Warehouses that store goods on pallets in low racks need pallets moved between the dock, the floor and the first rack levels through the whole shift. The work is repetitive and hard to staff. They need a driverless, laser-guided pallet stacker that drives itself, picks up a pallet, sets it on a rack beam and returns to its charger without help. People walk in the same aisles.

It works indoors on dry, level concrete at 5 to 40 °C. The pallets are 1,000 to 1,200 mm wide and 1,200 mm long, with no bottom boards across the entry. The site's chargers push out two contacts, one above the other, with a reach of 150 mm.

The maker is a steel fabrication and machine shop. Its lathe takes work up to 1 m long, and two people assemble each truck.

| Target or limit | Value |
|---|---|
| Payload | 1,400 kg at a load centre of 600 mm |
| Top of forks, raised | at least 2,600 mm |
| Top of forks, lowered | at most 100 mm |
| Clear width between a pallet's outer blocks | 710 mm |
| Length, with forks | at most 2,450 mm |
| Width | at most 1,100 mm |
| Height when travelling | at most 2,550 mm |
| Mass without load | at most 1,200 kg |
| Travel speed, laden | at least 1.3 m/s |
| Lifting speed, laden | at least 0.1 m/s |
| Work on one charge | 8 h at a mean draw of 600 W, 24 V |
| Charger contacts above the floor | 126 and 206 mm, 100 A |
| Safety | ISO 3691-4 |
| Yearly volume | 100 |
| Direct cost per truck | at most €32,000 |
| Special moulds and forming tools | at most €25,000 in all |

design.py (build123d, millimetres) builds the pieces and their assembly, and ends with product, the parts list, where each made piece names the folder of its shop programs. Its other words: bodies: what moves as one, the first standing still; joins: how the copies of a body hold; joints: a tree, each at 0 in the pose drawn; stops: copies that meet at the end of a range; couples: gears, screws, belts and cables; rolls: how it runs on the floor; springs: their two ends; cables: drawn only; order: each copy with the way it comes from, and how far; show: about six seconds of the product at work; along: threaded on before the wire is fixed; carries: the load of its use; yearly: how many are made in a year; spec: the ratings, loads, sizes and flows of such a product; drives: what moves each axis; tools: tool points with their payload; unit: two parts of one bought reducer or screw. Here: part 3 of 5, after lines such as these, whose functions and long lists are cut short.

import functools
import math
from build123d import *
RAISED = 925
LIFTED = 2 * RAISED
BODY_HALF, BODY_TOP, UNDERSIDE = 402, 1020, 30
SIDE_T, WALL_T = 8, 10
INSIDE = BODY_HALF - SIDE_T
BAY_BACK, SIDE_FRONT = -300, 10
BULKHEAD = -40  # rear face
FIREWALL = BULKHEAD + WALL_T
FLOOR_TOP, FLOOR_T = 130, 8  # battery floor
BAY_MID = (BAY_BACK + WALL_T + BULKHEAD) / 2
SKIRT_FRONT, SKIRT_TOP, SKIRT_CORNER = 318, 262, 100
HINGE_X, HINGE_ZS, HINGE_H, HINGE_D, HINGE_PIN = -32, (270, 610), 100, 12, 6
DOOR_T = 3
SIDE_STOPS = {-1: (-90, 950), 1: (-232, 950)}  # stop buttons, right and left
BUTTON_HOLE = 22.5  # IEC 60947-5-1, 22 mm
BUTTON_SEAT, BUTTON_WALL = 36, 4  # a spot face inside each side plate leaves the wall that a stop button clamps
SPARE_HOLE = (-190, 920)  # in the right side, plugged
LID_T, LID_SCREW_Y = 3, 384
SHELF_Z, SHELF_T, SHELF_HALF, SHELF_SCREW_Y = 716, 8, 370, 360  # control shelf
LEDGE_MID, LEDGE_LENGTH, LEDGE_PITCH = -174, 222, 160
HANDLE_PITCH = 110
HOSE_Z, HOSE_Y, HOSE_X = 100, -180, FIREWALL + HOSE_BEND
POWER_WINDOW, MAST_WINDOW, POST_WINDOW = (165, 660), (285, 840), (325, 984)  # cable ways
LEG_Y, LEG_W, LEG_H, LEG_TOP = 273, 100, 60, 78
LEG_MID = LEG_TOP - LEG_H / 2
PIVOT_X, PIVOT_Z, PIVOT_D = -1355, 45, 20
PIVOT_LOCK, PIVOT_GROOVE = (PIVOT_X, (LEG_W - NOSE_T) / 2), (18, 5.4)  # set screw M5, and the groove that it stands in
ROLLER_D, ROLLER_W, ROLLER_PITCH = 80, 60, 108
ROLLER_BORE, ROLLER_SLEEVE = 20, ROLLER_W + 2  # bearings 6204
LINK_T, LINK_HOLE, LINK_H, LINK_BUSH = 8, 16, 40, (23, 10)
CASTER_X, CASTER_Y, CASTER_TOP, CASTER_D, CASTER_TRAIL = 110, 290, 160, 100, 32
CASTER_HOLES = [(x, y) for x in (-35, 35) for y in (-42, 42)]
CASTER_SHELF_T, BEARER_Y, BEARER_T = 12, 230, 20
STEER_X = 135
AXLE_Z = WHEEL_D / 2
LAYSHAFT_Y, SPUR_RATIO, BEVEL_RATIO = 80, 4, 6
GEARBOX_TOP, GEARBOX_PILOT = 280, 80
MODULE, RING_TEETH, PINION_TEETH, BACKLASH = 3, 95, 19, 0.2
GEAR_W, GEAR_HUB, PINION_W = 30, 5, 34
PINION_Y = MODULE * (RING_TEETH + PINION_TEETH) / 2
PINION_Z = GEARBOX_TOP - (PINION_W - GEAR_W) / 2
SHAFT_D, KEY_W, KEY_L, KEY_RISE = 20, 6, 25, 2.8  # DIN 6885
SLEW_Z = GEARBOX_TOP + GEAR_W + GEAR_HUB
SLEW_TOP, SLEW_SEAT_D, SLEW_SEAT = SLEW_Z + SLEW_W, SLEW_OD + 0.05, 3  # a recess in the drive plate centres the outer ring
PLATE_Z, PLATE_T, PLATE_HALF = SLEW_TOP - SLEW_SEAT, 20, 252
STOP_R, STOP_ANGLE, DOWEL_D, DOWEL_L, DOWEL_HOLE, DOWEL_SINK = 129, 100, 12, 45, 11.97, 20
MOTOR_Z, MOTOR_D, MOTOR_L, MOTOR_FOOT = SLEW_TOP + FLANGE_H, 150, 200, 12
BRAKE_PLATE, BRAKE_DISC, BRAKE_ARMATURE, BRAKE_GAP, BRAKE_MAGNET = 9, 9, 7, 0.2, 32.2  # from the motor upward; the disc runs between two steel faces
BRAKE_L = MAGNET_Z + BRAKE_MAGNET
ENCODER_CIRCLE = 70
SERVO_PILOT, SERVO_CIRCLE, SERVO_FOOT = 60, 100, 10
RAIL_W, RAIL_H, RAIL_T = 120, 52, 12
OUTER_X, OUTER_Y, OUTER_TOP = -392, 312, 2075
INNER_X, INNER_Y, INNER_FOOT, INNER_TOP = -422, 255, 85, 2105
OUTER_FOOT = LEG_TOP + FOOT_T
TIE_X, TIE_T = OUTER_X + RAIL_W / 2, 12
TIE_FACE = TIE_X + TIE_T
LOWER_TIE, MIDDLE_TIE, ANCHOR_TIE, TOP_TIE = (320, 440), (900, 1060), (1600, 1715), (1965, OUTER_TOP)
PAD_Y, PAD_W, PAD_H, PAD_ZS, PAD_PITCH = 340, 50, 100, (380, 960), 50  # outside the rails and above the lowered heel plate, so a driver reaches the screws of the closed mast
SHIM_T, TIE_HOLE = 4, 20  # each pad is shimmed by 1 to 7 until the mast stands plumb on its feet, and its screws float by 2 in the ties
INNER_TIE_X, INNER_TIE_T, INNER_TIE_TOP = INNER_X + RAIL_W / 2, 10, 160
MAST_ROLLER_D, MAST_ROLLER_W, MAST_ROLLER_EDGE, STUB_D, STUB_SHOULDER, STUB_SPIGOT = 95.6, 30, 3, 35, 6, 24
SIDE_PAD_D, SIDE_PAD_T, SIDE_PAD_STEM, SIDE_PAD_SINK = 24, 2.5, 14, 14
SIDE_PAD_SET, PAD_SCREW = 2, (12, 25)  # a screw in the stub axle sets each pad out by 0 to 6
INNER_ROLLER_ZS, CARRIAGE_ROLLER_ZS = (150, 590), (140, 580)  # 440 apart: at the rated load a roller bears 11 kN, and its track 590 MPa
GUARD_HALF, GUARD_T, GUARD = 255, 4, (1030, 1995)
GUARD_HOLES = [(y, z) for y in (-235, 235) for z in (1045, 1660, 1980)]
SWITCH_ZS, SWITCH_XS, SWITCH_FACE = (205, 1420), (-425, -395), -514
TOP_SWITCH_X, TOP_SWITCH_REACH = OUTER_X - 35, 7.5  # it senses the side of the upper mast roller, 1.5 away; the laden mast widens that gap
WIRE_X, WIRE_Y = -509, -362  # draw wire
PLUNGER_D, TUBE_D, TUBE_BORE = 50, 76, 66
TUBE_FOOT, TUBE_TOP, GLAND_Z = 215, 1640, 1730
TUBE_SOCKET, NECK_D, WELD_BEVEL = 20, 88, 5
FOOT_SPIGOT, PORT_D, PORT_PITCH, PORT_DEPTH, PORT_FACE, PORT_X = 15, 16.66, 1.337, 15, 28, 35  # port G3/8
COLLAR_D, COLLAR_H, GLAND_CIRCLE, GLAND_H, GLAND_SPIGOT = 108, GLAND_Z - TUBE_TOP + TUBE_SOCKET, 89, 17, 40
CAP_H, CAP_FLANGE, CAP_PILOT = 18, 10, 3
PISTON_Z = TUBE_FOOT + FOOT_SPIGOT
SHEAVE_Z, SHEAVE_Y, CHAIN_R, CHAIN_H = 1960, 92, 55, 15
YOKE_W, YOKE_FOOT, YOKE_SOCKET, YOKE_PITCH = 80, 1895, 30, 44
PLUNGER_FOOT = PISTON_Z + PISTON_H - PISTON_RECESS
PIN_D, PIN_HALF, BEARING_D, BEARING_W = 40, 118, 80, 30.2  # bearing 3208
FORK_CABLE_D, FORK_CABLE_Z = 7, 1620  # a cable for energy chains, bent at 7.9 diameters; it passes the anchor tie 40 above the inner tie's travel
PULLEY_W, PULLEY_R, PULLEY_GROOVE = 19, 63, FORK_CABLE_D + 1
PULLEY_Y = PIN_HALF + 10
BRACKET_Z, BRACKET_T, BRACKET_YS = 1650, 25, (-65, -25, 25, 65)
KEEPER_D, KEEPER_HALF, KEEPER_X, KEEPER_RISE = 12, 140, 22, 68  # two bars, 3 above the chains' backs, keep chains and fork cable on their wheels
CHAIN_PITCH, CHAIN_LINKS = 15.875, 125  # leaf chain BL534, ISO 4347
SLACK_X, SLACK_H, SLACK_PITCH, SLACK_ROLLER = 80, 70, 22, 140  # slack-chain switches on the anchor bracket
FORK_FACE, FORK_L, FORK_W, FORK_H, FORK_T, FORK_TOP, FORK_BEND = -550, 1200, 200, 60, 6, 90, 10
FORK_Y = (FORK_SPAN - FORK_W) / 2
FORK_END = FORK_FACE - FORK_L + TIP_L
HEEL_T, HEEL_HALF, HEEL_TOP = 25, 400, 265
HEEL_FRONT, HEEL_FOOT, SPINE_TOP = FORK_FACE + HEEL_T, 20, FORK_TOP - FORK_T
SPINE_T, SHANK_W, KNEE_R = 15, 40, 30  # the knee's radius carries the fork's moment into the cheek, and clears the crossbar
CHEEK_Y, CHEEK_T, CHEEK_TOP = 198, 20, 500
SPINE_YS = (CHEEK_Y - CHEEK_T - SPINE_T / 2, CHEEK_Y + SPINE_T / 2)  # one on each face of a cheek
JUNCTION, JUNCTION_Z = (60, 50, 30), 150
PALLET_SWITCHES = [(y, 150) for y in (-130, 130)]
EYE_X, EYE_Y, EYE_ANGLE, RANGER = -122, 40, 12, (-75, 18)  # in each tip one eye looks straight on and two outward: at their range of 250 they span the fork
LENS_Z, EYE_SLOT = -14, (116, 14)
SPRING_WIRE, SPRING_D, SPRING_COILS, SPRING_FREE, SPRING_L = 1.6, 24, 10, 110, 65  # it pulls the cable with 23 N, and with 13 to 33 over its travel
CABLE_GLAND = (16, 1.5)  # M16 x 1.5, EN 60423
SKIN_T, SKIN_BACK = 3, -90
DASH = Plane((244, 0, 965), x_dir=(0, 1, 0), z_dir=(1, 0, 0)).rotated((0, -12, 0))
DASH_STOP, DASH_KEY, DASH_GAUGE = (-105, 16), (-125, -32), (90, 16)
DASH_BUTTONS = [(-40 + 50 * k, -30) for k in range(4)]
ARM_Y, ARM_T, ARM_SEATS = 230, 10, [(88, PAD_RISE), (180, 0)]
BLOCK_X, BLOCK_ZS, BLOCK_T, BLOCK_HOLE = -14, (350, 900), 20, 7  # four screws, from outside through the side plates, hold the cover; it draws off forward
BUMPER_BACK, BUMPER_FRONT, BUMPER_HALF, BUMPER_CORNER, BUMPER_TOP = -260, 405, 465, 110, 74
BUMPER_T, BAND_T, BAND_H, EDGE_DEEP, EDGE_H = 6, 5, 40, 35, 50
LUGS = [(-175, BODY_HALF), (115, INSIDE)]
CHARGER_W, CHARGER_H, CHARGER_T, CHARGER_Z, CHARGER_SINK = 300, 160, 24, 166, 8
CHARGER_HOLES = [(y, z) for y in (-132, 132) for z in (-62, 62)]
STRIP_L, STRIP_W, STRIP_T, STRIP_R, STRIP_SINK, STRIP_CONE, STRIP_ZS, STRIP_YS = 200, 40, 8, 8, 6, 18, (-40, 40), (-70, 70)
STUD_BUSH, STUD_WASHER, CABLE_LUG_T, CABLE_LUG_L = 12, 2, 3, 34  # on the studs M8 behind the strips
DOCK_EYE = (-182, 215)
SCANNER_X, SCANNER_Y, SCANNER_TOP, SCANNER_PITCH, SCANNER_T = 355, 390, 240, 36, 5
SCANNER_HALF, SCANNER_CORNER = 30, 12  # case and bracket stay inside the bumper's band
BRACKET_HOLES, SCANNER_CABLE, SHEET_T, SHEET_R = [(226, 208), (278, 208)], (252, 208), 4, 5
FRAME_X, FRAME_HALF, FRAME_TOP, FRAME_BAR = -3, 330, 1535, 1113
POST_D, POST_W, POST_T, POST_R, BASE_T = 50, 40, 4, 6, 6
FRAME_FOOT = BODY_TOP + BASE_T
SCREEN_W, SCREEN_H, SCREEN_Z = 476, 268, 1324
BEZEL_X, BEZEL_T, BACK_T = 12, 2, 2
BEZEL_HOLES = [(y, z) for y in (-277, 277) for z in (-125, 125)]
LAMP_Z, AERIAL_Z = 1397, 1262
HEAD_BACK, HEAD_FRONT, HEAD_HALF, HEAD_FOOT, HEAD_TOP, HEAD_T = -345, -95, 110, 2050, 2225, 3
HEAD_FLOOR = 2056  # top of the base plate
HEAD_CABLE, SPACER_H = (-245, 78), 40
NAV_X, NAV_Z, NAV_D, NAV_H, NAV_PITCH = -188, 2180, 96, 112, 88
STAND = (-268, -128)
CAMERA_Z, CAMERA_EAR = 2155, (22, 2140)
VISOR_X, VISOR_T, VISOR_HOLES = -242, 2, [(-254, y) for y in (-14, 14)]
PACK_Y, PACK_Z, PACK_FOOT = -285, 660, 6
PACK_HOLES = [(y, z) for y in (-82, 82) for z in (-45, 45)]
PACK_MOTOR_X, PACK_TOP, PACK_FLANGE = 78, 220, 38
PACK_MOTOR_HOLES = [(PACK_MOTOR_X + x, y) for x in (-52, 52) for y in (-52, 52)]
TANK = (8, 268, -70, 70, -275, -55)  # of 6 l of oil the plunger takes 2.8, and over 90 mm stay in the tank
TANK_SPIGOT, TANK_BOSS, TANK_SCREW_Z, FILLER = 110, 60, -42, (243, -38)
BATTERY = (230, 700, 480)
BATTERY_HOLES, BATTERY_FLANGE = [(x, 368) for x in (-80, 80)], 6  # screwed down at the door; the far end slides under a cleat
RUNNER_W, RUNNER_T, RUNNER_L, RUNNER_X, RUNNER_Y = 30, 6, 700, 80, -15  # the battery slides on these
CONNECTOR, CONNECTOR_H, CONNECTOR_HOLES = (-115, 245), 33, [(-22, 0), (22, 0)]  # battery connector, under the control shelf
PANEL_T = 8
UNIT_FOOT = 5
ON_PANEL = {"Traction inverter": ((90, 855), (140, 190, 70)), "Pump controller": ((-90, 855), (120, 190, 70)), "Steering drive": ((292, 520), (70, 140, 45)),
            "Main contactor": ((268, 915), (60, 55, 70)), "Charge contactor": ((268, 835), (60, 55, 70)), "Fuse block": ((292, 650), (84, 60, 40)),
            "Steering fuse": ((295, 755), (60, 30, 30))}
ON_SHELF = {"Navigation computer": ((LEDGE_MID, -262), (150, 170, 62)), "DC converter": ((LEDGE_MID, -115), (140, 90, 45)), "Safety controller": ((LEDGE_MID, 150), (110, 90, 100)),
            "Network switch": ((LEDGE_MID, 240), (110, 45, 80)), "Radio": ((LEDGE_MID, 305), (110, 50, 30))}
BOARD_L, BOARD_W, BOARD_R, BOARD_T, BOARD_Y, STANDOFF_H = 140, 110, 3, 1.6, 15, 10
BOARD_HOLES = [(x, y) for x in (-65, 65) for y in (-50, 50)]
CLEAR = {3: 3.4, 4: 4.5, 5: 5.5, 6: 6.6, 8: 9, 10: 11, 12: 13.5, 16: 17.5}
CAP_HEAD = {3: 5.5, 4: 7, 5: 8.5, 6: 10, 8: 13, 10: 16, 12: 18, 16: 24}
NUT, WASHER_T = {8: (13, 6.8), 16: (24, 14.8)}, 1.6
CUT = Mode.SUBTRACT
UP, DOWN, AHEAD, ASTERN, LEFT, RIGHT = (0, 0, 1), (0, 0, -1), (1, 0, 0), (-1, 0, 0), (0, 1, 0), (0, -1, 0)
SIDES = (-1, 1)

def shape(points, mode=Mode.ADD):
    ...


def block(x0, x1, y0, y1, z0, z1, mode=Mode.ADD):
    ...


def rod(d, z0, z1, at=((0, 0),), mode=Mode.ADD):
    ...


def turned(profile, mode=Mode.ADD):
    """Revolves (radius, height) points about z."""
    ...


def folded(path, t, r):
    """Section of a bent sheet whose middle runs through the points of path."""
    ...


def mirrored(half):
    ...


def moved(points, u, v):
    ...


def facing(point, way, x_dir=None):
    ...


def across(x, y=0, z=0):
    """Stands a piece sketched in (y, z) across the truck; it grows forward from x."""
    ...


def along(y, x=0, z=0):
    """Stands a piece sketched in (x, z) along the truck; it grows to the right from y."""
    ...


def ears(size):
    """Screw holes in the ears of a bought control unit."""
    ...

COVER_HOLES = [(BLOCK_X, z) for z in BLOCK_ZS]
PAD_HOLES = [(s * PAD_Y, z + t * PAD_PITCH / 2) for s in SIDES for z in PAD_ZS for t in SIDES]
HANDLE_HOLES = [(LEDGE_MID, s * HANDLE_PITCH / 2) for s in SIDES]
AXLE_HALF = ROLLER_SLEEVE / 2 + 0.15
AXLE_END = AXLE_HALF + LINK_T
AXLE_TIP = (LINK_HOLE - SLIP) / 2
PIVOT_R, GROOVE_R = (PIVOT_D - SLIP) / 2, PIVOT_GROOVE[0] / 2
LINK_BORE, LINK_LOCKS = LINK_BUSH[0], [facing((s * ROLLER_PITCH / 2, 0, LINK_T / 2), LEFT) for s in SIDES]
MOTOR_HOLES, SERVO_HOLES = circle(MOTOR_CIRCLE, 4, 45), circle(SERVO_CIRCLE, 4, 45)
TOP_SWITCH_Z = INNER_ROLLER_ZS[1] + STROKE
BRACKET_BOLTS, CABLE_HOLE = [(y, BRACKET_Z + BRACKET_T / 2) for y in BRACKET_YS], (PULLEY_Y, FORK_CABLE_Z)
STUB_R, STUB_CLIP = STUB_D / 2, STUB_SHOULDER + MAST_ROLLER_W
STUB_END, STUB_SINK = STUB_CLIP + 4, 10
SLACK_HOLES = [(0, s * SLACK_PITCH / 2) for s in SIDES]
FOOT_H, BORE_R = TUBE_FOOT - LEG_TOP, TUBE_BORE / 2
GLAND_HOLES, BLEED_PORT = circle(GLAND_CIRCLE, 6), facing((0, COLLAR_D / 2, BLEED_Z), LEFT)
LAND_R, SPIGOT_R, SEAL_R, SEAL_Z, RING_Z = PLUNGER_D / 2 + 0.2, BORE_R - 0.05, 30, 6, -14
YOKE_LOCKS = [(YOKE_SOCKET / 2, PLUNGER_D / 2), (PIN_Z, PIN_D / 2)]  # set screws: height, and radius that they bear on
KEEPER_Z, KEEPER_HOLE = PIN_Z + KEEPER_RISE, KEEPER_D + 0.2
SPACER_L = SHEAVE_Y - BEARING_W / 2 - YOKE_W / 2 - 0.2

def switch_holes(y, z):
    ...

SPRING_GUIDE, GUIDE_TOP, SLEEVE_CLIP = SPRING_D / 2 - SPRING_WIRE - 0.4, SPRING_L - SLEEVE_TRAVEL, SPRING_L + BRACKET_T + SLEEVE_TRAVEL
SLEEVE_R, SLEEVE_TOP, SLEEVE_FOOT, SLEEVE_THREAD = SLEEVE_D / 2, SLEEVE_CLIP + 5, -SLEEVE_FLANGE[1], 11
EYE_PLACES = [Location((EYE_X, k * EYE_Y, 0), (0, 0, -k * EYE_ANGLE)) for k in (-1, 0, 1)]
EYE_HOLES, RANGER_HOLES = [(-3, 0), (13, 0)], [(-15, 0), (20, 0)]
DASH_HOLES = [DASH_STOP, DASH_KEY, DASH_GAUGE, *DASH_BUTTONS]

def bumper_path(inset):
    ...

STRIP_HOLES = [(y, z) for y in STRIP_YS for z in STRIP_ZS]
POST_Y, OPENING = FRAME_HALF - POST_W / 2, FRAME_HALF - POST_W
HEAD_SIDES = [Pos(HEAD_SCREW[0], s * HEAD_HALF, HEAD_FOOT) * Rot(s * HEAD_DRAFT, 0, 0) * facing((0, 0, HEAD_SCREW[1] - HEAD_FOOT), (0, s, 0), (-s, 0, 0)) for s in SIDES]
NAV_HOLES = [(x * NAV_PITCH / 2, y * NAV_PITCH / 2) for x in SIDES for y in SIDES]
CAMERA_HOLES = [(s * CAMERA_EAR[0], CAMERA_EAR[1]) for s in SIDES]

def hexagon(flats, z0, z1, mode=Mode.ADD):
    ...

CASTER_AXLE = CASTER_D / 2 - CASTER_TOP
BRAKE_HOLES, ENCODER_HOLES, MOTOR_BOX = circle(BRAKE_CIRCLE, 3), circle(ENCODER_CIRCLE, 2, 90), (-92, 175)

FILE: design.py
def make_motor_encoder():
    with BuildPart() as encoder:
        rod(58, 0, 32)
        block(-8, 8, -ENCODER_CIRCLE / 2 - 6, ENCODER_CIRCLE / 2 + 6, 0, 3)
        rod(SHAFT_D + 0.2, 0, 24, mode=CUT)
        rod(CLEAR[4], 0, 3, ENCODER_HOLES, CUT)
        rod(14, 32, 42)  # plug
    return encoder.part


SERVO_END, SERVO_SHOULDER, SERVO_L = PINION_Z + 0.5 - PLATE_Z - PLATE_T, PINION_Z + PINION_W - PLATE_Z - PLATE_T, 235
KEY_Z, KEY_X = PINION_Z + PINION_W / 2, SHAFT_D / 2 - 3.5


def make_steering_motor():
    with BuildPart() as case:
        block(-45, 45, -45, 45, 0, SERVO_FOOT)
        rod(SERVO_PILOT - 0.05, SERVO_SHOULDER + 6, 0)
        rod(80, SERVO_FOOT, 95)
        block(-30, 30, -30, 30, 95, SERVO_L - 30)
        rod(56, SERVO_L - 30, SERVO_L)  # absolute encoder
        rod(16, SERVO_L, SERVO_L + 12)  # plug
        rod(26.2, SERVO_SHOULDER, 0, mode=CUT)
        rod(CLEAR[6], 0, SERVO_FOOT, SERVO_HOLES, CUT)
    return case.part


def make_steering_shaft():
    with BuildPart() as shaft:
        rod(SHAFT_D - 0.02, SERVO_END, SERVO_SHOULDER)
        rod(26, SERVO_SHOULDER, -0.2)
        rod(6, SERVO_END, SERVO_END + 16, mode=CUT)
        with BuildSketch(Plane((KEY_X, 0, KEY_Z - PLATE_Z - PLATE_T), UP, AHEAD)):
            SlotOverall(KEY_L, KEY_W)
        extrude(amount=KEY_W, mode=CUT)
    return shaft.part


def make_barrel_sensor():
    with BuildPart() as sensor:
        rod(12, 0, 45)
        rod(9, 45, 58)  # plug
    return sensor.part


def make_rod_seal():
    """Heel on z = 0, lips toward +z."""
    r = PLUNGER_D / 2
    with BuildPart() as seal:
        turned([(r + 0.3, 0), (SEAL_R - 0.3, 0), (SEAL_R, 5.7), (SEAL_R - 0.6, 7), (r + 3.5, 7), (r + 2.5, 3.8), (r + 1.5, 7), (r + 0.6, 7), (r, 5.7)])
    return seal.part


def make_wiper():
    with BuildPart() as wiper:
        turned([(27, 0), (SEAL_R, 0), (SEAL_R, 7), (27.5, 7), (25.6, 10), (PLUNGER_D / 2, 9.5), (27, 4)])
    return wiper.part


def make_gland_o_ring():
    with BuildPart() as ring:
        Torus(BORE_R - 1.05, 1.5)
    return ring.part


def make_burst_valve():
    with BuildPart() as valve:
        rod(PORT_D, -12, 0)
        hexagon(22, 0, 16)
        rod(PORT_D, 16, 28)
        rod(8, -12, 28, mode=CUT)
    return valve.part


# The anchors' pins stand so high that the chain's length comes out; each can be drawn 36 further down, both together 3.6% of the chain
ANCHOR_PIN = round((2 * SHEAVE_Z + math.pi * CHAIN_R - BRACKET_Z - BRACKET_T - HEEL_TOP - CHAIN_LINKS * CHAIN_PITCH) / 2, 1)
ANCHOR_NECK, ANCHOR_TOP, ANCHOR_END = ANCHOR_PIN - 33, ANCHOR_PIN + 11, -BRACKET_T - 32


def make_chain_anchor():
    with BuildPart() as anchor:
        rod(16, ANCHOR_END, ANCHOR_NECK)
        block(-9, 9, -13, 13, ANCHOR_NECK, ANCHOR_TOP)
        for y in (-5, 5):
            block(-9, 9, y - 2.2, y + 2.2, ANCHOR_PIN - 13, ANCHOR_TOP, CUT)
        with Locations(along(0, 0, ANCHOR_PIN)):
            rod(6, -15, 15)
    return anchor.part


def make_slack_switch():
    roller = CHAIN_R + CHAIN_H / 2 + 6 - SLACK_X
    with BuildPart() as switch:
        block(-9, 9, -18, 18, 0, SLACK_H)
        with BuildSketch(Plane.XZ.offset(-14)):
            shape([(-5, SLACK_H), (5, SLACK_H), (roller + 5, SLACK_ROLLER + 5), (roller - 5, SLACK_ROLLER + 5)])
        extrude(amount=-4)
        with Locations(along(0, roller, SLACK_ROLLER)):
            rod(12, -14, 12)
        rod(5, 0, 12, SLACK_HOLES, CUT)
    return switch.part


def rail_foot():
    """The foot by which a sensor is screwed to an outer rail; x is the truck's."""
    block(SWITCH_FACE + 40, SWITCH_XS[1] + 10, -14, 14, 0, 8)
    rod(CLEAR[5], 0, 8, [(x, 0) for x in SWITCH_XS], CUT)


def make_height_switch():
    with BuildPart() as switch:
        block(SWITCH_FACE, SWITCH_FACE + 40, -20, 20, 0, 63)
        fillet(switch.edges().filter_by(Axis.Z), 4)
        rail_foot()
        with Locations(across(SWITCH_FACE + 40, 0, 30)):
            rod(12, 0, 16)  # plug
    return switch.part


def make_height_encoder():
    with BuildPart() as encoder:
        block(-520, -466, -30, 30, 0, 58)
        fillet(encoder.edges().filter_by(Axis.Z), 6)
        block(-520, -492, -10, 30, 38, 58, CUT)  # room for the wire's stop and clip
        rail_foot()
        with Locations(facing((WIRE_X, -10, -WIRE_Y - OUTER_Y), LEFT)):
            rod(10, 0, 10)
        with Locations(across(-466, 0, 30)):
            rod(12, 0, 16)  # plug
    return encoder.part


def make_pallet_switch():
    with BuildPart() as switch:
        block(-38, 38, -18, 56, 0, 5)
        with BuildSketch(Plane.YZ):
            shape([(-50, 14), (-50, 20), (34, 12), (34, 5), (-16, 5), (-16, 12)])
        extrude(amount=20, both=True)
        rod(CLEAR[5], 0, 5, switch_holes(0, 0), CUT)
    return switch.part


EYE_H = 20


def fork_sensor(x0, x1, half, screw_holes):
    with BuildPart() as sensor:
        block(x0, x1, -half, half, -EYE_H, 0)
        with Locations(across(x0, 0, LENS_Z)):
            rod(8, -1, 0)  # lens
        rod(CLEAR[4], -EYE_H, 0, screw_holes, CUT)
    return sensor.part


def make_fork_eye():
    return fork_sensor(-14, 19, 6, EYE_HOLES)


def make_fork_ranger():
    return fork_sensor(-25, 30, 11, RANGER_HOLES)


SOCKET_H = 10
SOCKETS = {  # plugs and terminals on each unit's top
    "Traction inverter": ["U", "V", "W", "encoder", "minus", "plus", "key", "signal", "torque off"],
    "Pump controller": ["valve", "motor minus", "motor plus", "minus", "plus", "key", "signal", "torque off"],
    "Steering drive": ["home", "signal", "key", "torque off", "minus", "plus", "motor"], "Main contactor": ["out", "coil", "in"], "Charge contactor": ["in", "coil", "out"],
    "Fuse block": ["in", "drives", "key", "charge", "controls"],
    "Navigation computer": ["monitor", "network", "CAN", "supply"], "DC converter": ["switch", "safety", "board", "computer", "key", "minus", "plus"],
    "Safety controller": ["supply", "edge", "right stop", "right scanner", "pump", "reset", "fork eyes", "low switch", "inverter", "brake", "encoder", "steering",
                          "middle switch", "left stop", "network", "left scanner", "contactor", "console stop"],
    "Network switch": ["supply", "scanner", "camera", "safety", "computer", "radio"], "Radio": ["network", "aerial"], "Junction box": [], "Steering fuse": ["in", "out"],
}


def sockets(name, size):
    """Where they stand: in rows along the case, 16 apart at least."""
    rows = max(math.ceil(16 * len(SOCKETS[name]) / max(size[:2])), 1)
    count = len(SOCKETS[name]) // rows
    places = [((k - (count - 1) / 2) * max(size[:2]) / count, 26 * (row - (rows - 1) / 2)) for row in range(rows) for k in range(count)]
    return places if size[0] > size[1] else [place[::-1] for place in places]


def make_unit(name, size):
    """A cased control unit with its ears."""
    with BuildPart() as unit:
        block(-size[0] / 2, size[0] / 2, -size[1] / 2, size[1] / 2, 0, size[2])
        chamfer(unit.edges().group_by(Axis.Z)[-1], 3)
        block(-size[0] / 2 - 14, size[0] / 2 + 14, -size[1] / 2, size[1] / 2, 0, UNIT_FOOT)
        rod(CLEAR[5], 0, UNIT_FOOT, ears(size), CUT)
        if min(size[:2]) >= 120:
            for x in range(22, size[0] // 2 - 4, 10):
                for s in SIDES:
                    block(s * x, s * (x + 5), -size[1] / 2, size[1] / 2, size[2] - 10, size[2], CUT)  # cooling ribs
        for socket in sockets(name, size):
            rod(14, size[2], size[2] + SOCKET_H, [socket])
    return unit.part


def make_standoff(d, height, depth):
    with BuildPart() as standoff:
        hexagon(CAP_HEAD[d], 0, height)
        rod(d, -6, 0)
        rod(d, height - depth, height, mode=CUT)
    return standoff.part


def make_grommet(length, width, wall):
    """The wall lies under z = 0."""
    with BuildPart() as grommet:
        for grow, z0, z1, mode in ((0, -wall, 0, Mode.ADD), (4, 0, 3, Mode.ADD), (2, -wall - 3, -wall, Mode.ADD), (-7, -wall - 3, 3, CUT)):
            with BuildSketch(Plane.XY.offset(z0)):
                SlotOverall(length + grow, width + grow, rotation=90) if length > width else Circle((width + grow) / 2)
            extrude(amount=z1 - z0, mode=mode)
    return grommet.part


GLAND_STEM, GLAND_TOP = 8, 23


def make_cable_gland():
    with BuildPart() as gland:
        rod(CABLE_GLAND[0], -GLAND_STEM, 0)
        hexagon(19, 0, 4)
        rod(CABLE_GLAND[0], 4, 8)
        hexagon(19, 8, 17)
        turned([(0, 17), (9, 17), (6.5, GLAND_TOP), (0, GLAND_TOP)])
        rod(FORK_CABLE_D, -GLAND_STEM, GLAND_TOP, mode=CUT)
    return gland.part


def make_blanking_plug():
    with BuildPart() as cap:
        rod(BUTTON_HOLE, -SIDE_T, 0)
        rod(BUTTON_HOLE + 2, -SIDE_T - 3, -SIDE_T)
        rod(BUTTON_HOLE - 7, -SIDE_T - 3, 0, mode=CUT)
        rod(30, 0, 3)
        fillet(cap.edges().group_by(Axis.Z)[-1], 2)
    return cap.part


KNUCKLE, LEAF_TOP = [(0, DOOR_T + HINGE_D / 2)], 2 * DOOR_T  # y = 0 is the side plate


def make_pin_leaf():
    with BuildPart() as leaf:
        block(HINGE_D / 2 + 1, 29, 0, LEAF_TOP, -HINGE_H / 2, HINGE_H / 2)
        block(1, HINGE_D / 2 + 1, 0, LEAF_TOP, -HINGE_H / 2, 0)
        rod(HINGE_D, -HINGE_H / 2, 0, KNUCKLE)
        rod(HINGE_PIN, 0, 35, KNUCKLE)
    return leaf.part


def make_door_leaf():
    with BuildPart() as leaf:
        block(-48, -HINGE_D / 2 - 1, DOOR_T, LEAF_TOP, -HINGE_H / 2, HINGE_H / 2)
        block(-HINGE_D / 2 - 1, -1, DOOR_T, LEAF_TOP, 0, HINGE_H / 2)
        rod(HINGE_D, 0, HINGE_H / 2, KNUCKLE)
        rod(HINGE_PIN + 0.2, 0, 40, KNUCKLE, CUT)
    return leaf.part


TANK_SCREWS = [Pos(PACK_MOTOR_X, 0, TANK_SCREW_Z) * Rot(0, 0, angle) * facing((TANK_BOSS, 0, 0), AHEAD) for angle in (0, 120, 240)]


def make_pack_manifold():
    with BuildPart() as manifold:
        with Locations(across(0)):
            block(-95, 95, -58, 58, 0, PACK_FOOT)
            rod(CLEAR[8], 0, PACK_FOOT, PACK_HOLES, CUT)
        block(PACK_FOOT, 145, -62, 62, -30, 30)
        rod(6, 14, 30, PACK_MOTOR_HOLES, CUT)
        rod(TANK_SPIGOT, TANK[5], -30, [(PACK_MOTOR_X, 0)])
        with Locations(*TANK_SCREWS):
            rod(6, -20, 0, mode=CUT)
        with Locations(across(145)):
            rod(38, 0, 50, [(-25, 0)])  # proportional lowering valve
            rod(22, 0, 40, [(30, 10)])  # pressure transmitter
            rod(18, 0, 22, [(30, -17)])  # relief valve
            rod(12, 0, 28, [(4, -20)])  # lowering by hand
        block(HOSE_X - FIREWALL - 12, HOSE_X - FIREWALL + 12, 62, HOSE_Y - PACK_Y + 12, -12, 12)  # elbow, G3/8
    return manifold.part


def make_pack_tank():  # its room, with pump and strainer, and the O-ring in its neck are left out
    top, neck = TANK[5], [(PACK_MOTOR_X, 0)]
    with BuildPart() as tank:
        block(*TANK)
        fillet(tank.edges().filter_by(Axis.Z), 25)
        rod(TANK_SPIGOT + 6, top, -30, neck)
        with Locations(*TANK_SCREWS):
            rod(14, -4, 0)
            rod(CLEAR[6], -8, 0, mode=CUT)
        rod(TANK_SPIGOT + 0.2, top - 1, -30, neck, CUT)
        rod(24, top, top + 15, [FILLER])
        rod(34, top + 15, top + 30, [FILLER])  # filler cap, with breather and dipstick
    return tank.part


def make_pack_motor():
    with BuildPart() as motor:
        rod(114, 30, PACK_TOP - 12, [(PACK_MOTOR_X, 0)])
        chamfer(motor.edges().group_by(Axis.Z)[-1], 8)
        block(PACK_MOTOR_X - 60, PACK_MOTOR_X + 60, -60, 60, 30, PACK_FLANGE)
        rod(CLEAR[6], 30, PACK_FLANGE, PACK_MOTOR_HOLES, CUT)
        rod(12, PACK_TOP - 12, PACK_TOP, [(PACK_MOTOR_X + s * 22, 0) for s in SIDES])
    return motor.part


POLES, POLE_TOP = [(-80, 230), (-45, 230), (-50, 40)], BATTERY[2] + 14  # plus, minus, data


def make_battery():
    end = BATTERY[1] / 2
    with BuildPart() as battery:
        Box(*BATTERY, align=(Align.CENTER, Align.CENTER, Align.MIN))
        fillet(battery.edges().filter_by(Axis.Z), 8)
        block(-100, 100, -382, end + 4, 0, BATTERY_FLANGE)
        block(-100, 100, end, 382, -RUNNER_T, 0)  # this foot lies on the floor, beyond the runners
        rod(CLEAR[8], -RUNNER_T, 0, BATTERY_HOLES, CUT)
        rod(20, BATTERY[2], POLE_TOP, POLES)
        block(-65, 65, end, end + 42, 190, 204)  # bow handle
        block(-53, 53, end, end + 32, 190, 204, CUT)
        for y in (10 - end, end - 18):  # lifting eyes
            block(-25, 25, y, y + 8, BATTERY[2], BATTERY[2] + 40)
            with Locations(along(y + 8, 0, BATTERY[2] + 20)):
                rod(22, 0, 8, mode=CUT)
    return battery.part


CONNECTOR_HALF, PLUG_END = 25, 70


def make_battery_socket():
    with BuildPart() as socket:
        block(-30, 30, -CONNECTOR_HALF, CONNECTOR_HALF, -CONNECTOR_H, 0)
        block(-17, 17, 0, CONNECTOR_HALF, 4 - CONNECTOR_H, -10, CUT)
        rod(CLEAR[5], -CONNECTOR_H, 0, CONNECTOR_HOLES, CUT)
    return socket.part


def make_battery_plug():
    with BuildPart() as plug:
        block(-17, 17, 0, CONNECTOR_HALF, 4 - CONNECTOR_H, -10)
        block(-24, 24, CONNECTOR_HALF, PLUG_END, -CONNECTOR_H, -6)
        block(-24, 24, PLUG_END - 12, PLUG_END, -CONNECTOR_H - 25, -CONNECTOR_H)  # grip
    return plug.part


def make_cable_lug():
    with BuildPart() as lug:
        rod(16, 0, CABLE_LUG_T)
        block(0, 14, -5, 5, 0, CABLE_LUG_T)
        with Locations(across(12, 0, CABLE_LUG_T / 2)):
            rod(11, 0, CABLE_LUG_L - 12)
        rod(8.4, 0, CABLE_LUG_T, mode=CUT)
    return lug.part


BARREL = 16


def collar():
    turned([(0, -BARREL), (11, -BARREL), (11, 0), (14.7, 0), (14.7, 8), (13.5, 10), (0, 10)])


def make_stop_collar():
    with BuildPart() as body:
        collar()
    return body.part


def make_stop_head():
    with BuildPart() as head:
        rod(40, 20, 39)
        fillet(head.edges().group_by(Axis.Z)[-1], 9)
        rod(18, 10, 20)
    return head.part


def make_push_button():
    with BuildPart() as button:
        collar()
        rod(21, 10, 12)
    return button.part


def make_key_switch():
    with BuildPart() as switch:
        collar()
        rod(18, 10, 18)
        block(-1, 1, -10, 10, 18, 40)
    return switch.part


def make_gauge():
    with BuildPart() as gauge:
        collar()
        rod(44, 0, 10)
        rod(36, 8, 10, mode=CUT)
    return gauge.part


CONTACTS_L = 42


def make_contact_block():
    with BuildPart() as contacts:
        rod(29, -16, 0)
        block(-14, 14, -18, 18, -CONTACTS_L, -16)
        rod(22, -14, 0, mode=CUT)
    return contacts.part

def make_handle():
    with BuildPart() as handle:
        section = folded([(-HANDLE_PITCH / 2, 0), (-HANDLE_PITCH / 2, 36), (HANDLE_PITCH / 2, 36), (HANDLE_PITCH / 2, 0)], 10, 4)
        extrude(Plane.YZ * section, 6, both=True)
        rod(6, 0, 12, moved(HANDLE_HOLES, -LEDGE_MID, 0), CUT)
    return handle.part


def make_safety_edge():
    with BuildPart() as edge:
        extrude(folded(bumper_path(-EDGE_DEEP / 2), EDGE_DEEP, BUMPER_CORNER), EDGE_H, dir=UP)
        outside = lambda e: e.center().X > BUMPER_FRONT + 1 or abs(e.center().Y) > BUMPER_HALF + EDGE_DEEP - 1 or e.geom_type == GeomType.CIRCLE and e.radius > BUMPER_CORNER + 1
        fillet([e for e in edge.edges() if outside(e) and e.bounding_box().size.Z < 1], 20)
    return edge.part


SCANNER_HOLES = [(0, s * SCANNER_PITCH / 2) for s in SIDES]


def make_corner_scanner():
    with BuildPart() as body:
        block(-SCANNER_HALF, SCANNER_HALF, -SCANNER_HALF, SCANNER_HALF, -50, 0)
        fillet(body.edges().filter_by(Axis.Z), SCANNER_CORNER)
        rod(4, -8, 0, SCANNER_HOLES, CUT)
    return body.part


def make_corner_scanner_window():
    with BuildPart() as window:
        turned([(0, -50), (26, -50), (29, -78), (29, -84), (26, -87), (0, -87)])
    return window.part


def make_navigation_scanner():
    with BuildPart() as body:
        block(-53, 53, -53, 53, 0, 8)
        fillet(body.edges().filter_by(Axis.Z), 8)
        turned([(0, 8), (NAV_D / 2, 8), (NAV_D / 2, 52), (20, 52), (20, 98), (NAV_D / 2, 98), (NAV_D / 2, NAV_H), (0, NAV_H)])
        rod(CLEAR[4], 0, 8, NAV_HOLES, CUT)
    return body.part


def make_camera():
    with BuildPart() as camera:
        with BuildSketch():
            SlotOverall(100, 30, rotation=90)
        extrude(amount=28)
        block(-28, 28, CAMERA_EAR[1] - CAMERA_Z - 8, CAMERA_EAR[1] - CAMERA_Z + 8, 0, 4)
        rod(CLEAR[4], 0, 4, moved(CAMERA_HOLES, 0, -CAMERA_Z), CUT)
        rod(14, 27, 28, [(0, z) for z in (-32, 10, 32)], CUT)  # lenses
    return camera.part


MONITOR_HALF, GLASS = 258, (SCREEN_W + 12, SCREEN_H + 12)


def make_monitor():
    with BuildPart() as monitor:
        block(-MONITOR_HALF, MONITOR_HALF, -152, 152, -32, 0)
        block(-286, 286, -140, 140, -8, 0)
        Box(GLASS[0] + 4, GLASS[1] + 4, 2 * 3, mode=CUT)
        rod(4, -8, 0, BEZEL_HOLES, CUT)
    return monitor.part


def make_monitor_glass():
    with BuildPart() as glass:
        block(-GLASS[0] / 2, GLASS[0] / 2, -GLASS[1] / 2, GLASS[1] / 2, -3, -1)
    return glass.part


def make_monitor_gasket():
    with BuildPart() as gasket:
        with BuildSketch(Plane.XY.offset(-1)):
            Rectangle(*GLASS)
            Rectangle(SCREEN_W, SCREEN_H, mode=CUT)
        extrude(amount=1.4)  # squeezed to 1
    return gasket.part


def make_lamp():
    with BuildPart() as lamp:
        block(-22, 22, -46, 46, 0, 34)
        fillet(lamp.edges().filter_by(Axis.Z) + lamp.edges().group_by(Axis.Z)[-1], 6)
        rod(9, 34, 36, [(x, y) for x in (-9, 9) for y in (-30, -10, 10, 30)])
        rod(12, -8, 0)
    return lamp.part


def make_aerial():
    with BuildPart() as aerial:
        block(-16, 16, -12, 12, 0, 60)
        rod(12, -8, 0)
        with Locations(facing((0, 12, 50), LEFT)):
            rod(12, 0, 192)
    return aerial.part


# ---- Where every copy lies
def outward(side, x, y, z):
    """z points out to that side, y up."""
    return facing((x, side * y, z), (0, side, 0), (-side, 0, 0))


def centred(y, t, x=0, z=0):
    """Two plates of thickness t along the truck, their middles y to each side."""
    return [along(s * y + t / 2, x, z) for s in SIDES]


def on(places, points, z=0, flip=False):
    """Places at points (x, y) on each of places; flip turns them over."""
    places = places if isinstance(places, list) else [places]
    return [place * Pos(x, y, z) * Rot(180 * flip, 0, 0) for place in places for x, y in points]


def stacked(places, z, flip=False):
    return on(places, [(0, 0)], z, flip)


HERE = Location()
STEERING, INNER = Pos(STEER_X, 0, 0), Pos(0, 0, RAISED)
CYLINDER, PLUNGER = Pos(INNER_X, 0, 0), Pos(INNER_X, 0, RAISED)
GLAND_AT, YOKE_AT = CYLINDER * Pos(0, 0, GLAND_Z), PLUNGER * Pos(0, 0, YOKE_FOOT)
PLATE_AT, MOTOR_AT, WHEEL_AT = STEERING * Pos(0, 0, PLATE_Z), STEERING * Pos(0, 0, MOTOR_Z), along(0, STEER_X, AXLE_Z)
BRAKE_AT = MOTOR_AT * Pos(0, 0, MOTOR_L)
FLANGE_AT = STEERING * Pos(0, 0, SLEW_TOP)
PINION_TURN = Rot(0, 0, -90 + 360 / PINION_TEETH * (RING_TEETH / 4 % 1 - 0.5))  # a gap faces the ring gear's tooth
SERVO_AT, PINION_AT = STEERING * Pos(0, PINION_Y, PLATE_Z + PLATE_T), STEERING * Pos(0, PINION_Y, PINION_Z) * PINION_TURN
LOAD_ROLLERS = [along(s * LEG_Y, PIVOT_X + t * ROLLER_PITCH / 2, ROLLER_D / 2) for s in SIDES for t in SIDES]
LINKS = [along(s * LEG_Y + y, PIVOT_X, ROLLER_D / 2) for s in SIDES for y in (-AXLE_HALF, AXLE_END)]
CASTERS = [Pos(CASTER_X, s * CASTER_Y, CASTER_TOP) for s in SIDES]
STUBS = [outward(s, OUTER_X, INNER_Y, z + RAISED) for s in SIDES for z in INNER_ROLLER_ZS] + [outward(s, INNER_X, CHEEK_Y, z + LIFTED) for s in SIDES for z in CARRIAGE_ROLLER_ZS]
SHEAVES = [outward(s, INNER_X, SHEAVE_Y, SHEAVE_Z + RAISED) for s in SIDES]
PIN_AT = outward(1, INNER_X, 0, SHEAVE_Z + RAISED)
ANCHORS = [Pos(INNER_X + CHAIN_R, s * SHEAVE_Y, BRACKET_Z + BRACKET_T) for s in SIDES] + [Pos(INNER_X - CHAIN_R, s * SHEAVE_Y, HEEL_TOP + LIFTED) for s in SIDES]
TIPS = [Pos(FORK_END, s * FORK_Y, FORK_TOP - FORK_T + LIFTED) for s in SIDES]
EYES = [tip * place for tip in TIPS for place in EYE_PLACES]
RANGER_AT = TIPS[0] * Pos(*RANGER)
TENSIONER_AT = Pos(INNER_X - CHAIN_R, PULLEY_Y, HEEL_TOP - BRACKET_T - SPRING_L + LIFTED)
CABLE_GLANDS = [CYLINDER * Pos(CHAIN_R, PULLEY_Y, BRACKET_Z + BRACKET_T), *stacked(TENSIONER_AT, SLEEVE_FOOT, True)]
COVER_SEATS = [outward(s, x, BODY_HALF, z) for s in SIDES for x, z in COVER_HOLES]
HEEL_AT = across(FORK_FACE, 0, LIFTED)
ROCKERS = [facing((FORK_FACE, y, z + LIFTED), ASTERN, RIGHT) for y, z in PALLET_SWITCHES]
JUNCTION_AT = across(HEEL_FRONT, 0, JUNCTION_Z + LIFTED)
SWITCHES, ENCODER_AT = [facing((0, OUTER_Y, z), LEFT, AHEAD) for z in SWITCH_ZS], along(-OUTER_Y, 0, SWITCH_ZS[0])
PANEL_AT, SHELF_AT, PACK_AT = across(FIREWALL), Pos(0, 0, SHELF_Z), Pos(FIREWALL, PACK_Y, PACK_Z)
UNITS = {**{name: (PANEL_AT * Pos(*middle, PANEL_T), size) for name, (middle, size) in ON_PANEL.items()},
         **{name: (SHELF_AT * Pos(*middle, SHELF_T), size) for name, (middle, size) in ON_SHELF.items()}, "Junction box": (JUNCTION_AT, JUNCTION)}
BOARD_AT, BATTERY_AT = Pos(LEDGE_MID, BOARD_Y, SHELF_Z + SHELF_T + STANDOFF_H), Pos(BAY_MID, 0, FLOOR_TOP + RUNNER_T)
RUNNERS, CONNECTOR_AT = [Pos(BAY_MID + s * RUNNER_X, RUNNER_Y, FLOOR_TOP) for s in SIDES], SHELF_AT * Pos(*CONNECTOR)
SLACK_SWITCHES = [CYLINDER * Pos(SLACK_X, s * SHEAVE_Y, BRACKET_Z + BRACKET_T) for s in SIDES]
CHARGER_AT, BEZEL_AT, BACK_AT = across(SKIRT_FRONT, 0, CHARGER_Z), across(BEZEL_X, 0, SCREEN_Z), across(FRAME_X - POST_D / 2 - BACK_T)
LUG_PLACES = [outward(s, x, y, BUMPER_TOP) for s in SIDES for x, y in LUGS]
WIRED, STUD_NUT = STRIP_HOLES[2:], -STUD_BUSH - STUD_WASHER  # one stud of each strip takes a lead
SCANNERS = [Pos(SCANNER_X, s * SCANNER_Y, SCANNER_TOP) for s in SIDES]
NAV_AT, CAMERA_AT, LID_AT, DOOR_AT = Pos(NAV_X, 0, NAV_Z), across(STAND[1], 0, CAMERA_Z), Pos(0, 0, BODY_TOP), along(BODY_HALF + DOOR_T)
HINGES = [Pos(HINGE_X, BODY_HALF, z) for z in HINGE_ZS]
STOP_BUTTONS = [outward(s, SIDE_STOPS[s][0], BODY_HALF, SIDE_STOPS[s][1]) for s in SIDES] + on(DASH.location, [DASH_STOP])
BARREL_SENSORS = [PLATE_AT * Pos(STOP_R, 0, -3), outward(1, TOP_SWITCH_X, OUTER_Y - RAIL_T - TOP_SWITCH_REACH, TOP_SWITCH_Z), facing((SKIRT_FRONT + 14, *DOCK_EYE), ASTERN)]

PLACES = {
    "Crossbar": [Pos(INNER_X, 0, LEG_MID)],
    "Leg": [Pos(0, -LEG_Y, LEG_MID) * Rot(180, 0, 0), Pos(0, LEG_Y, LEG_MID)],
    "Leg nose": [Pos(0, s * LEG_Y, LEG_MID) for s in SIDES],
    "Rear wall": [across(BAY_BACK)],
    "Bulkhead": [across(BULKHEAD)],
    "Right side": [along(-INSIDE)],
    "Left side": [along(BODY_HALF)],
    "Battery floor": [Pos(BAY_MID, 0, FLOOR_TOP - FLOOR_T)],
    "Battery cleat": [BATTERY_AT * Pos(0, 0, BATTERY_FLANGE + 1)],
    "Top beam": [Pos(0, 0, BODY_TOP - WALL_T)],
    "Skirt": [HERE],
    "Caster shelf": [Pos(0, 0, CASTER_TOP + CASTER_SHELF_T) * Rot(180, 0, 0), Pos(0, 0, CASTER_TOP)],
    "Drive bearer": centred(BEARER_Y, BEARER_T),
    "Mast pad": [across(TIE_FACE + SHIM_T, s * PAD_Y, z) for s in SIDES for z in PAD_ZS],
    "Mast shim": [across(TIE_FACE, s * PAD_Y, z) * Rot(0, 0, 90 - 90 * s) for s in SIDES for z in PAD_ZS],
    "Mast washer": on(across(TIE_X), PAD_HOLES, 0, True),
    "Shelf ledge": [Pos(LEDGE_MID, 0, SHELF_Z - WALL_T) * Rot(0, 0, a) for a in (180, 0)],
    "Lid ledge": [Pos(LEDGE_MID, 0, BODY_TOP - WALL_T) * Rot(0, 0, a) for a in (180, 0)],
    "Console arm": centred(ARM_Y, ARM_T),
    "Bogie link": LINKS,
    "Link bush": [along(s * LEG_Y + y, PIVOT_X, PIVOT_Z) for s in SIDES for y in (LINK_BUSH[1] - AXLE_END, AXLE_END)],
    "Axle set screw": [link * lock * Pos(0, 0, AXLE_TIP + 10) for link in LINKS for lock in LINK_LOCKS],
    "Roller axle": LOAD_ROLLERS,
    "Load roller bearings": stacked(LOAD_ROLLERS, -ROLLER_SLEEVE / 2),
    "Load roller hub": stacked(LOAD_ROLLERS, -ROLLER_W / 2),
    "Load roller tyre": LOAD_ROLLERS,
    "Bogie pivot": [along(s * LEG_Y, PIVOT_X, PIVOT_Z) for s in SIDES],
    "Pivot set screw": on([Pos(0, s * LEG_Y, 0) for s in SIDES], [PIVOT_LOCK], PIVOT_Z + GROOVE_R + 20),
    "Caster top": CASTERS,
    "Caster fork": CASTERS,
    "Caster wheel": [at * along(0, -CASTER_TRAIL, CASTER_AXLE) for at in CASTERS],
    "Drive plate": [PLATE_AT],
    "Slewing outer ring": stacked(STEERING, SLEW_Z),
    "Slewing inner ring": stacked(STEERING, SLEW_Z),
    "Ring gear": stacked(STEERING, GEARBOX_TOP),
    "Steering stop pin": on(STEERING, [(STOP_R, 0)], GEARBOX_TOP + GEAR_W - DOWEL_SINK),
    "Motor flange": [FLANGE_AT],
    "Gearbox case": [STEERING],
    "Gearbox input": [STEERING],
    "Gearbox layshaft": on(STEERING, [(0, LAYSHAFT_Y)]),
    "Gearbox output": [WHEEL_AT],
    "Drive wheel rim": [WHEEL_AT],
    "Drive tyre": [WHEEL_AT],
    "Traction motor case": [MOTOR_AT],
    "Traction stator": [MOTOR_AT],
    "Traction rotor": [MOTOR_AT],
    "Brake friction plate": [BRAKE_AT],
    "Brake disc": stacked(BRAKE_AT, BRAKE_PLATE),
    "Brake armature": [BRAKE_AT],
    "Brake body": [BRAKE_AT],
    "Traction encoder": stacked(BRAKE_AT, BRAKE_L),
    "Steering motor": [SERVO_AT],
    "Steering shaft": [SERVO_AT * PINION_TURN],
    "Pinion key": [PINION_AT * facing((KEY_X, 0, PINION_W / 2), AHEAD, UP)],
    "Steering pinion": [PINION_AT],
    "Pinion washer": stacked(PINION_AT, -2),
    "Home switch": BARREL_SENSORS[:1],
    "Top switch": BARREL_SENSORS[1:2],
    "Docking eye": BARREL_SENSORS[2:],
    "Sensor nut": [at * Pos(0, 0, z) for at, z in zip(BARREL_SENSORS, (PLATE_T + 3, RAIL_T + TOP_SWITCH_REACH, 14 + SIDE_T))],
    "Right outer rail": [Pos(OUTER_X, -OUTER_Y, OUTER_FOOT)],
    "Left outer rail": [Pos(OUTER_X, OUTER_Y, OUTER_FOOT) * Rot(0, 0, 180)],
    "Mast foot": [Pos(0, 0, OUTER_FOOT) * Rot(180, 0, 0), Pos(0, 0, LEG_TOP)],
    "Foot gusset": centred(OUTER_Y - TIE_T / 2, TIE_T, OUTER_X - RAIL_W / 2, OUTER_FOOT),
    "Lower tie": [across(TIE_X, 0, LOWER_TIE[0])],
    "Middle tie": [across(TIE_X, 0, MIDDLE_TIE[0])],
    "Anchor tie": [across(TIE_X, 0, ANCHOR_TIE[0])],
    "Top tie": [across(TIE_X, 0, TOP_TIE[0])],
    "Mast guard": [across(TIE_FACE)],
    "Right inner rail": [INNER * Pos(INNER_X, -INNER_Y, INNER_FOOT)],
    "Left inner rail": [INNER * Pos(INNER_X, INNER_Y, INNER_FOOT) * Rot(0, 0, 180)],
    "Inner tie": [INNER * across(INNER_TIE_X)],
    "Crosshead": [INNER * across(INNER_TIE_X, 0, INNER_TOP)],
    "Crosshead deck": stacked(PLUNGER, INNER_TOP),
    "Stub axle": STUBS,
    "Mast roller race": stacked(STUBS, STUB_SHOULDER),
    "Mast roller": stacked(STUBS, STUB_SHOULDER + MAST_ROLLER_W / 2),
    "Roller circlip": stacked(STUBS, STUB_CLIP),
    "Side pad": stacked(STUBS, STUB_END + SIDE_PAD_SET),
    "Pad screw": stacked(STUBS, STUB_END + SIDE_PAD_SET - SIDE_PAD_SINK - PAD_SCREW[1], True),
    "Anchor bracket": stacked(CYLINDER, BRACKET_Z),
    "Bracket washer": on(across(TIE_FACE), BRACKET_BOLTS),
    "Cylinder set screw": [CYLINDER * facing((-NECK_D / 2 - 12, 0, BRACKET_Z + BRACKET_T / 2), ASTERN)],
    "Slack-chain switch": SLACK_SWITCHES,
    "Cylinder foot": stacked(CYLINDER, LEG_TOP),
    "Cylinder tube": stacked(CYLINDER, TUBE_FOOT),
    "Cylinder collar": stacked(GLAND_AT, -COLLAR_H),
    "Gland": [GLAND_AT],
    "Guide bush": stacked(GLAND_AT, -GLAND_SPIGOT),
    "Rod seal": stacked(GLAND_AT, SEAL_Z + 8, True),
    "Gland cap": stacked(GLAND_AT, GLAND_H),
    "Wiper": stacked(GLAND_AT, GLAND_H + CAP_H - 7),
    "Gland O-ring": stacked(GLAND_AT, RING_Z),
    "Bleed screw": [GLAND_AT * BLEED_PORT],
    "Burst valve": [across(INNER_X + PORT_X, 0, HOSE_Z)],
    "Plunger": stacked(PLUNGER, PLUNGER_FOOT),
    "Piston": stacked(PLUNGER, PISTON_Z),
    "Yoke": [YOKE_AT],
    "Yoke set screw": [YOKE_AT * facing((-r - 12, 0, z), ASTERN) for z, r in YOKE_LOCKS] + [YOKE_AT * facing((s * (KEEPER_X + KEEPER_D / 2 + 12), 0, KEEPER_Z), (s, 0, 0)) for s in SIDES],
    "Chain keeper": [YOKE_AT * along(0, s * KEEPER_X, KEEPER_Z) for s in SIDES],
    "Sheave pin": [PIN_AT],
    "Sheave spacer": stacked(SHEAVES, -BEARING_W / 2 - SPACER_L),
    "Sheave bearing inner ring": stacked(SHEAVES, -BEARING_W / 2),
    "Sheave bearing outer ring": stacked(SHEAVES, -BEARING_W / 2),
    "Sheave": SHEAVES,
    "Sheave circlip": stacked(SHEAVES, BEARING_W / 2),
    "Pin circlip": stacked(SHEAVES, BEARING_W / 2),
    "Cable pulley": stacked(PIN_AT, PULLEY_Y - PULLEY_W / 2),
    "Pulley screw": stacked(PIN_AT, PIN_HALF),
    "Chain anchor": ANCHORS,
    "Anchor nut": [at * Pos(0, 0, z) for at in ANCHORS for z in (0, -BRACKET_T - NUT[16][1], -BRACKET_T - 2 * NUT[16][1])],
    "Heel plate": [HEEL_AT],
    "Carriage cheek": centred(CHEEK_Y - CHEEK_T / 2, CHEEK_T, 0, LIFTED),
    "Backrest bar": [across(HEEL_FRONT, 0, CHEEK_TOP - 28 + LIFTED)],
    "Anchor bar": [Pos(INNER_X, 0, HEEL_TOP - BRACKET_T + LIFTED)],
    "Tensioner sleeve": [TENSIONER_AT],
    "Tensioner spring": [TENSIONER_AT],
    "Tensioner circlip": stacked(TENSIONER_AT, SLEEVE_CLIP),
    "Cable gland": CABLE_GLANDS,
    "Wire lug": [Pos(0, WIRE_Y, HEEL_TOP - FORK_T + LIFTED)],
    "Fork": [Pos(FORK_END, s * FORK_Y, FORK_TOP + LIFTED) for s in SIDES],
    "Fork spine": [along(s * y + SPINE_T / 2, 0, LIFTED) for s in SIDES for y in SPINE_YS],
    "Tip plate": TIPS,
    "Tip band": TIPS,
    "Fork eye": EYES,
    "Fork ranger": [RANGER_AT],
    "Pallet switch": ROCKERS,
    "Height switch": SWITCHES,
    "Height encoder": [ENCODER_AT],
    "Pack manifold": [PACK_AT],
    "Pack tank": [PACK_AT],
    "Pump motor": [PACK_AT],
    "Battery": [BATTERY_AT],
    "Battery runner": RUNNERS,
    "Battery socket": [CONNECTOR_AT],
    "Battery plug": [CONNECTOR_AT],
    "Power panel": [PANEL_AT],
    "Control shelf": [SHELF_AT],
    **{name: [at] for name, (at, _) in UNITS.items()},
    "Board standoff": on(BOARD_AT, BOARD_HOLES, -STANDOFF_H),
    "IO board": [BOARD_AT],
    "Frame base": [LID_AT],
    "Right post": [Pos(FRAME_X, -POST_Y, FRAME_FOOT)],
    "Left post": [Pos(FRAME_X, POST_Y, FRAME_FOOT) * Rot(0, 0, 180)],
    "Frame top": [facing((FRAME_X, -POST_Y, FRAME_TOP - POST_W / 2), LEFT, AHEAD)],
    "Frame bar": [facing((FRAME_X, -OPENING, FRAME_BAR + POST_W / 2), LEFT, AHEAD)],
    "Bezel": [BEZEL_AT],
    "Monitor": [BEZEL_AT],
    "Monitor glass": [BEZEL_AT],
    "Monitor gasket": [BEZEL_AT],
    "Screen back": [BACK_AT],
    "Amber lamp": [outward(s, FRAME_X, FRAME_HALF, LAMP_Z) for s in SIDES],
    "Aerial": [outward(1, FRAME_X, FRAME_HALF, AERIAL_Z)],
    "Head base": [HERE],
    "Scanner stand": [HERE],
    "Head lug": stacked(HEAD_SIDES, -HEAD_T - SHEET_T),
    "Head standoff": on(HERE, VISOR_HOLES, NAV_Z),
    "Navigation scanner": [NAV_AT],
    "Navigation scanner window": stacked(NAV_AT, 52),
    "Depth camera": [CAMERA_AT],
    "Head shell": [HERE],
    "Scanner visor": [HERE],
    "Bumper deck": [Pos(0, 0, BUMPER_TOP - BUMPER_T)],
    "Bumper band": [Pos(0, 0, BUMPER_TOP - BUMPER_T - BAND_H)],
    "Bumper lug": LUG_PLACES,
    "Safety edge": [Pos(0, 0, BUMPER_TOP - 2 - EDGE_H)],
    "Charging plate": [CHARGER_AT],
    "Charging strip": on(CHARGER_AT, [(0, z) for z in STRIP_ZS], CHARGER_T - STRIP_SINK),
    "Stud bush": on(CHARGER_AT, STRIP_HOLES, 0, True),
    "Stud washer": on(CHARGER_AT, STRIP_HOLES, -STUD_BUSH, True),
    "Strip nut": on(CHARGER_AT, STRIP_HOLES, STUD_NUT, True) + on(CHARGER_AT, WIRED, STUD_NUT - NUT[8][1] - CABLE_LUG_T, True),
    "Cable lug": on(CHARGER_AT, WIRED, STUD_NUT - NUT[8][1], True),
    "Right scanner bracket": [HERE],
    "Left scanner bracket": [HERE],
    "Corner safety scanner": SCANNERS,
    "Corner scanner window": SCANNERS,
    "Cover": [HERE],
    "Cover block": [Pos(0, s * INSIDE, z) * Rot(90 - 90 * s, 0, 0) for s in SIDES for z in BLOCK_ZS],
    "Cover insert": stacked(COVER_SEATS, -SIDE_T),
    "Console": [HERE],
    "Stop button": STOP_BUTTONS,
    "Stop button head": STOP_BUTTONS,
    "Push button": on(DASH.location, DASH_BUTTONS),
    "Key switch": on(DASH.location, [DASH_KEY]),
    "Battery gauge": on(DASH.location, [DASH_GAUGE]),
    "Contact block": stacked(STOP_BUTTONS[:2], -BUTTON_WALL) + on(DASH.location, DASH_HOLES, -SKIN_T),
    "Bay lid": [LID_AT],
    "Lid handle": [LID_AT * Pos(LEDGE_MID, 0, LID_T)],
    "Battery door": [DOOR_AT],
    "Hinge pin leaf": HINGES,
    "Hinge door leaf": HINGES,
    "Blanking plug": [outward(-1, SPARE_HOLE[0], BODY_HALF, SPARE_HOLE[1])],
    "Guard washer": on(across(TIE_FACE), GUARD_HOLES, GUARD_T),
    "Charging plate washer": on(CHARGER_AT, CHARGER_HOLES, CHARGER_T - CHARGER_SINK),
    "Post grommet": [facing((FRAME_X, -OPENING, AERIAL_Z), LEFT)],
    "Head grommet": on(HERE, [HEAD_CABLE], HEAD_FLOOR),
    "Skirt grommet": on(across(SKIRT_FRONT), mirrored([SCANNER_CABLE]), SCANNER_T),
    "Tie grommet": on(across(TIE_FACE), [CABLE_HOLE]),
    "Window edge trim": on(across(BAY_BACK), mirrored([MAST_WINDOW]), 0, True) + [across(FIREWALL, *POWER_WINDOW) * Rot(0, 0, 90)],
    "Slot edge trim": [at * Rot(0, 0, 90) for at in on(across(BULKHEAD), mirrored([POST_WINDOW]), 0, True)],
    "Hose grommet": [across(BAY_BACK + WALL_T, 0, HOSE_Z), across(FIREWALL, HOSE_Y, HOSE_Z)],
}
CAP, BUTTON, SUNK = "ISO4762", "ISO7380", "ISO10642"
SCREWS = {  # standard, thread, length, places
    "Caster screw": (CAP, 10, 20, on(CASTERS, CASTER_HOLES, -8, True)),
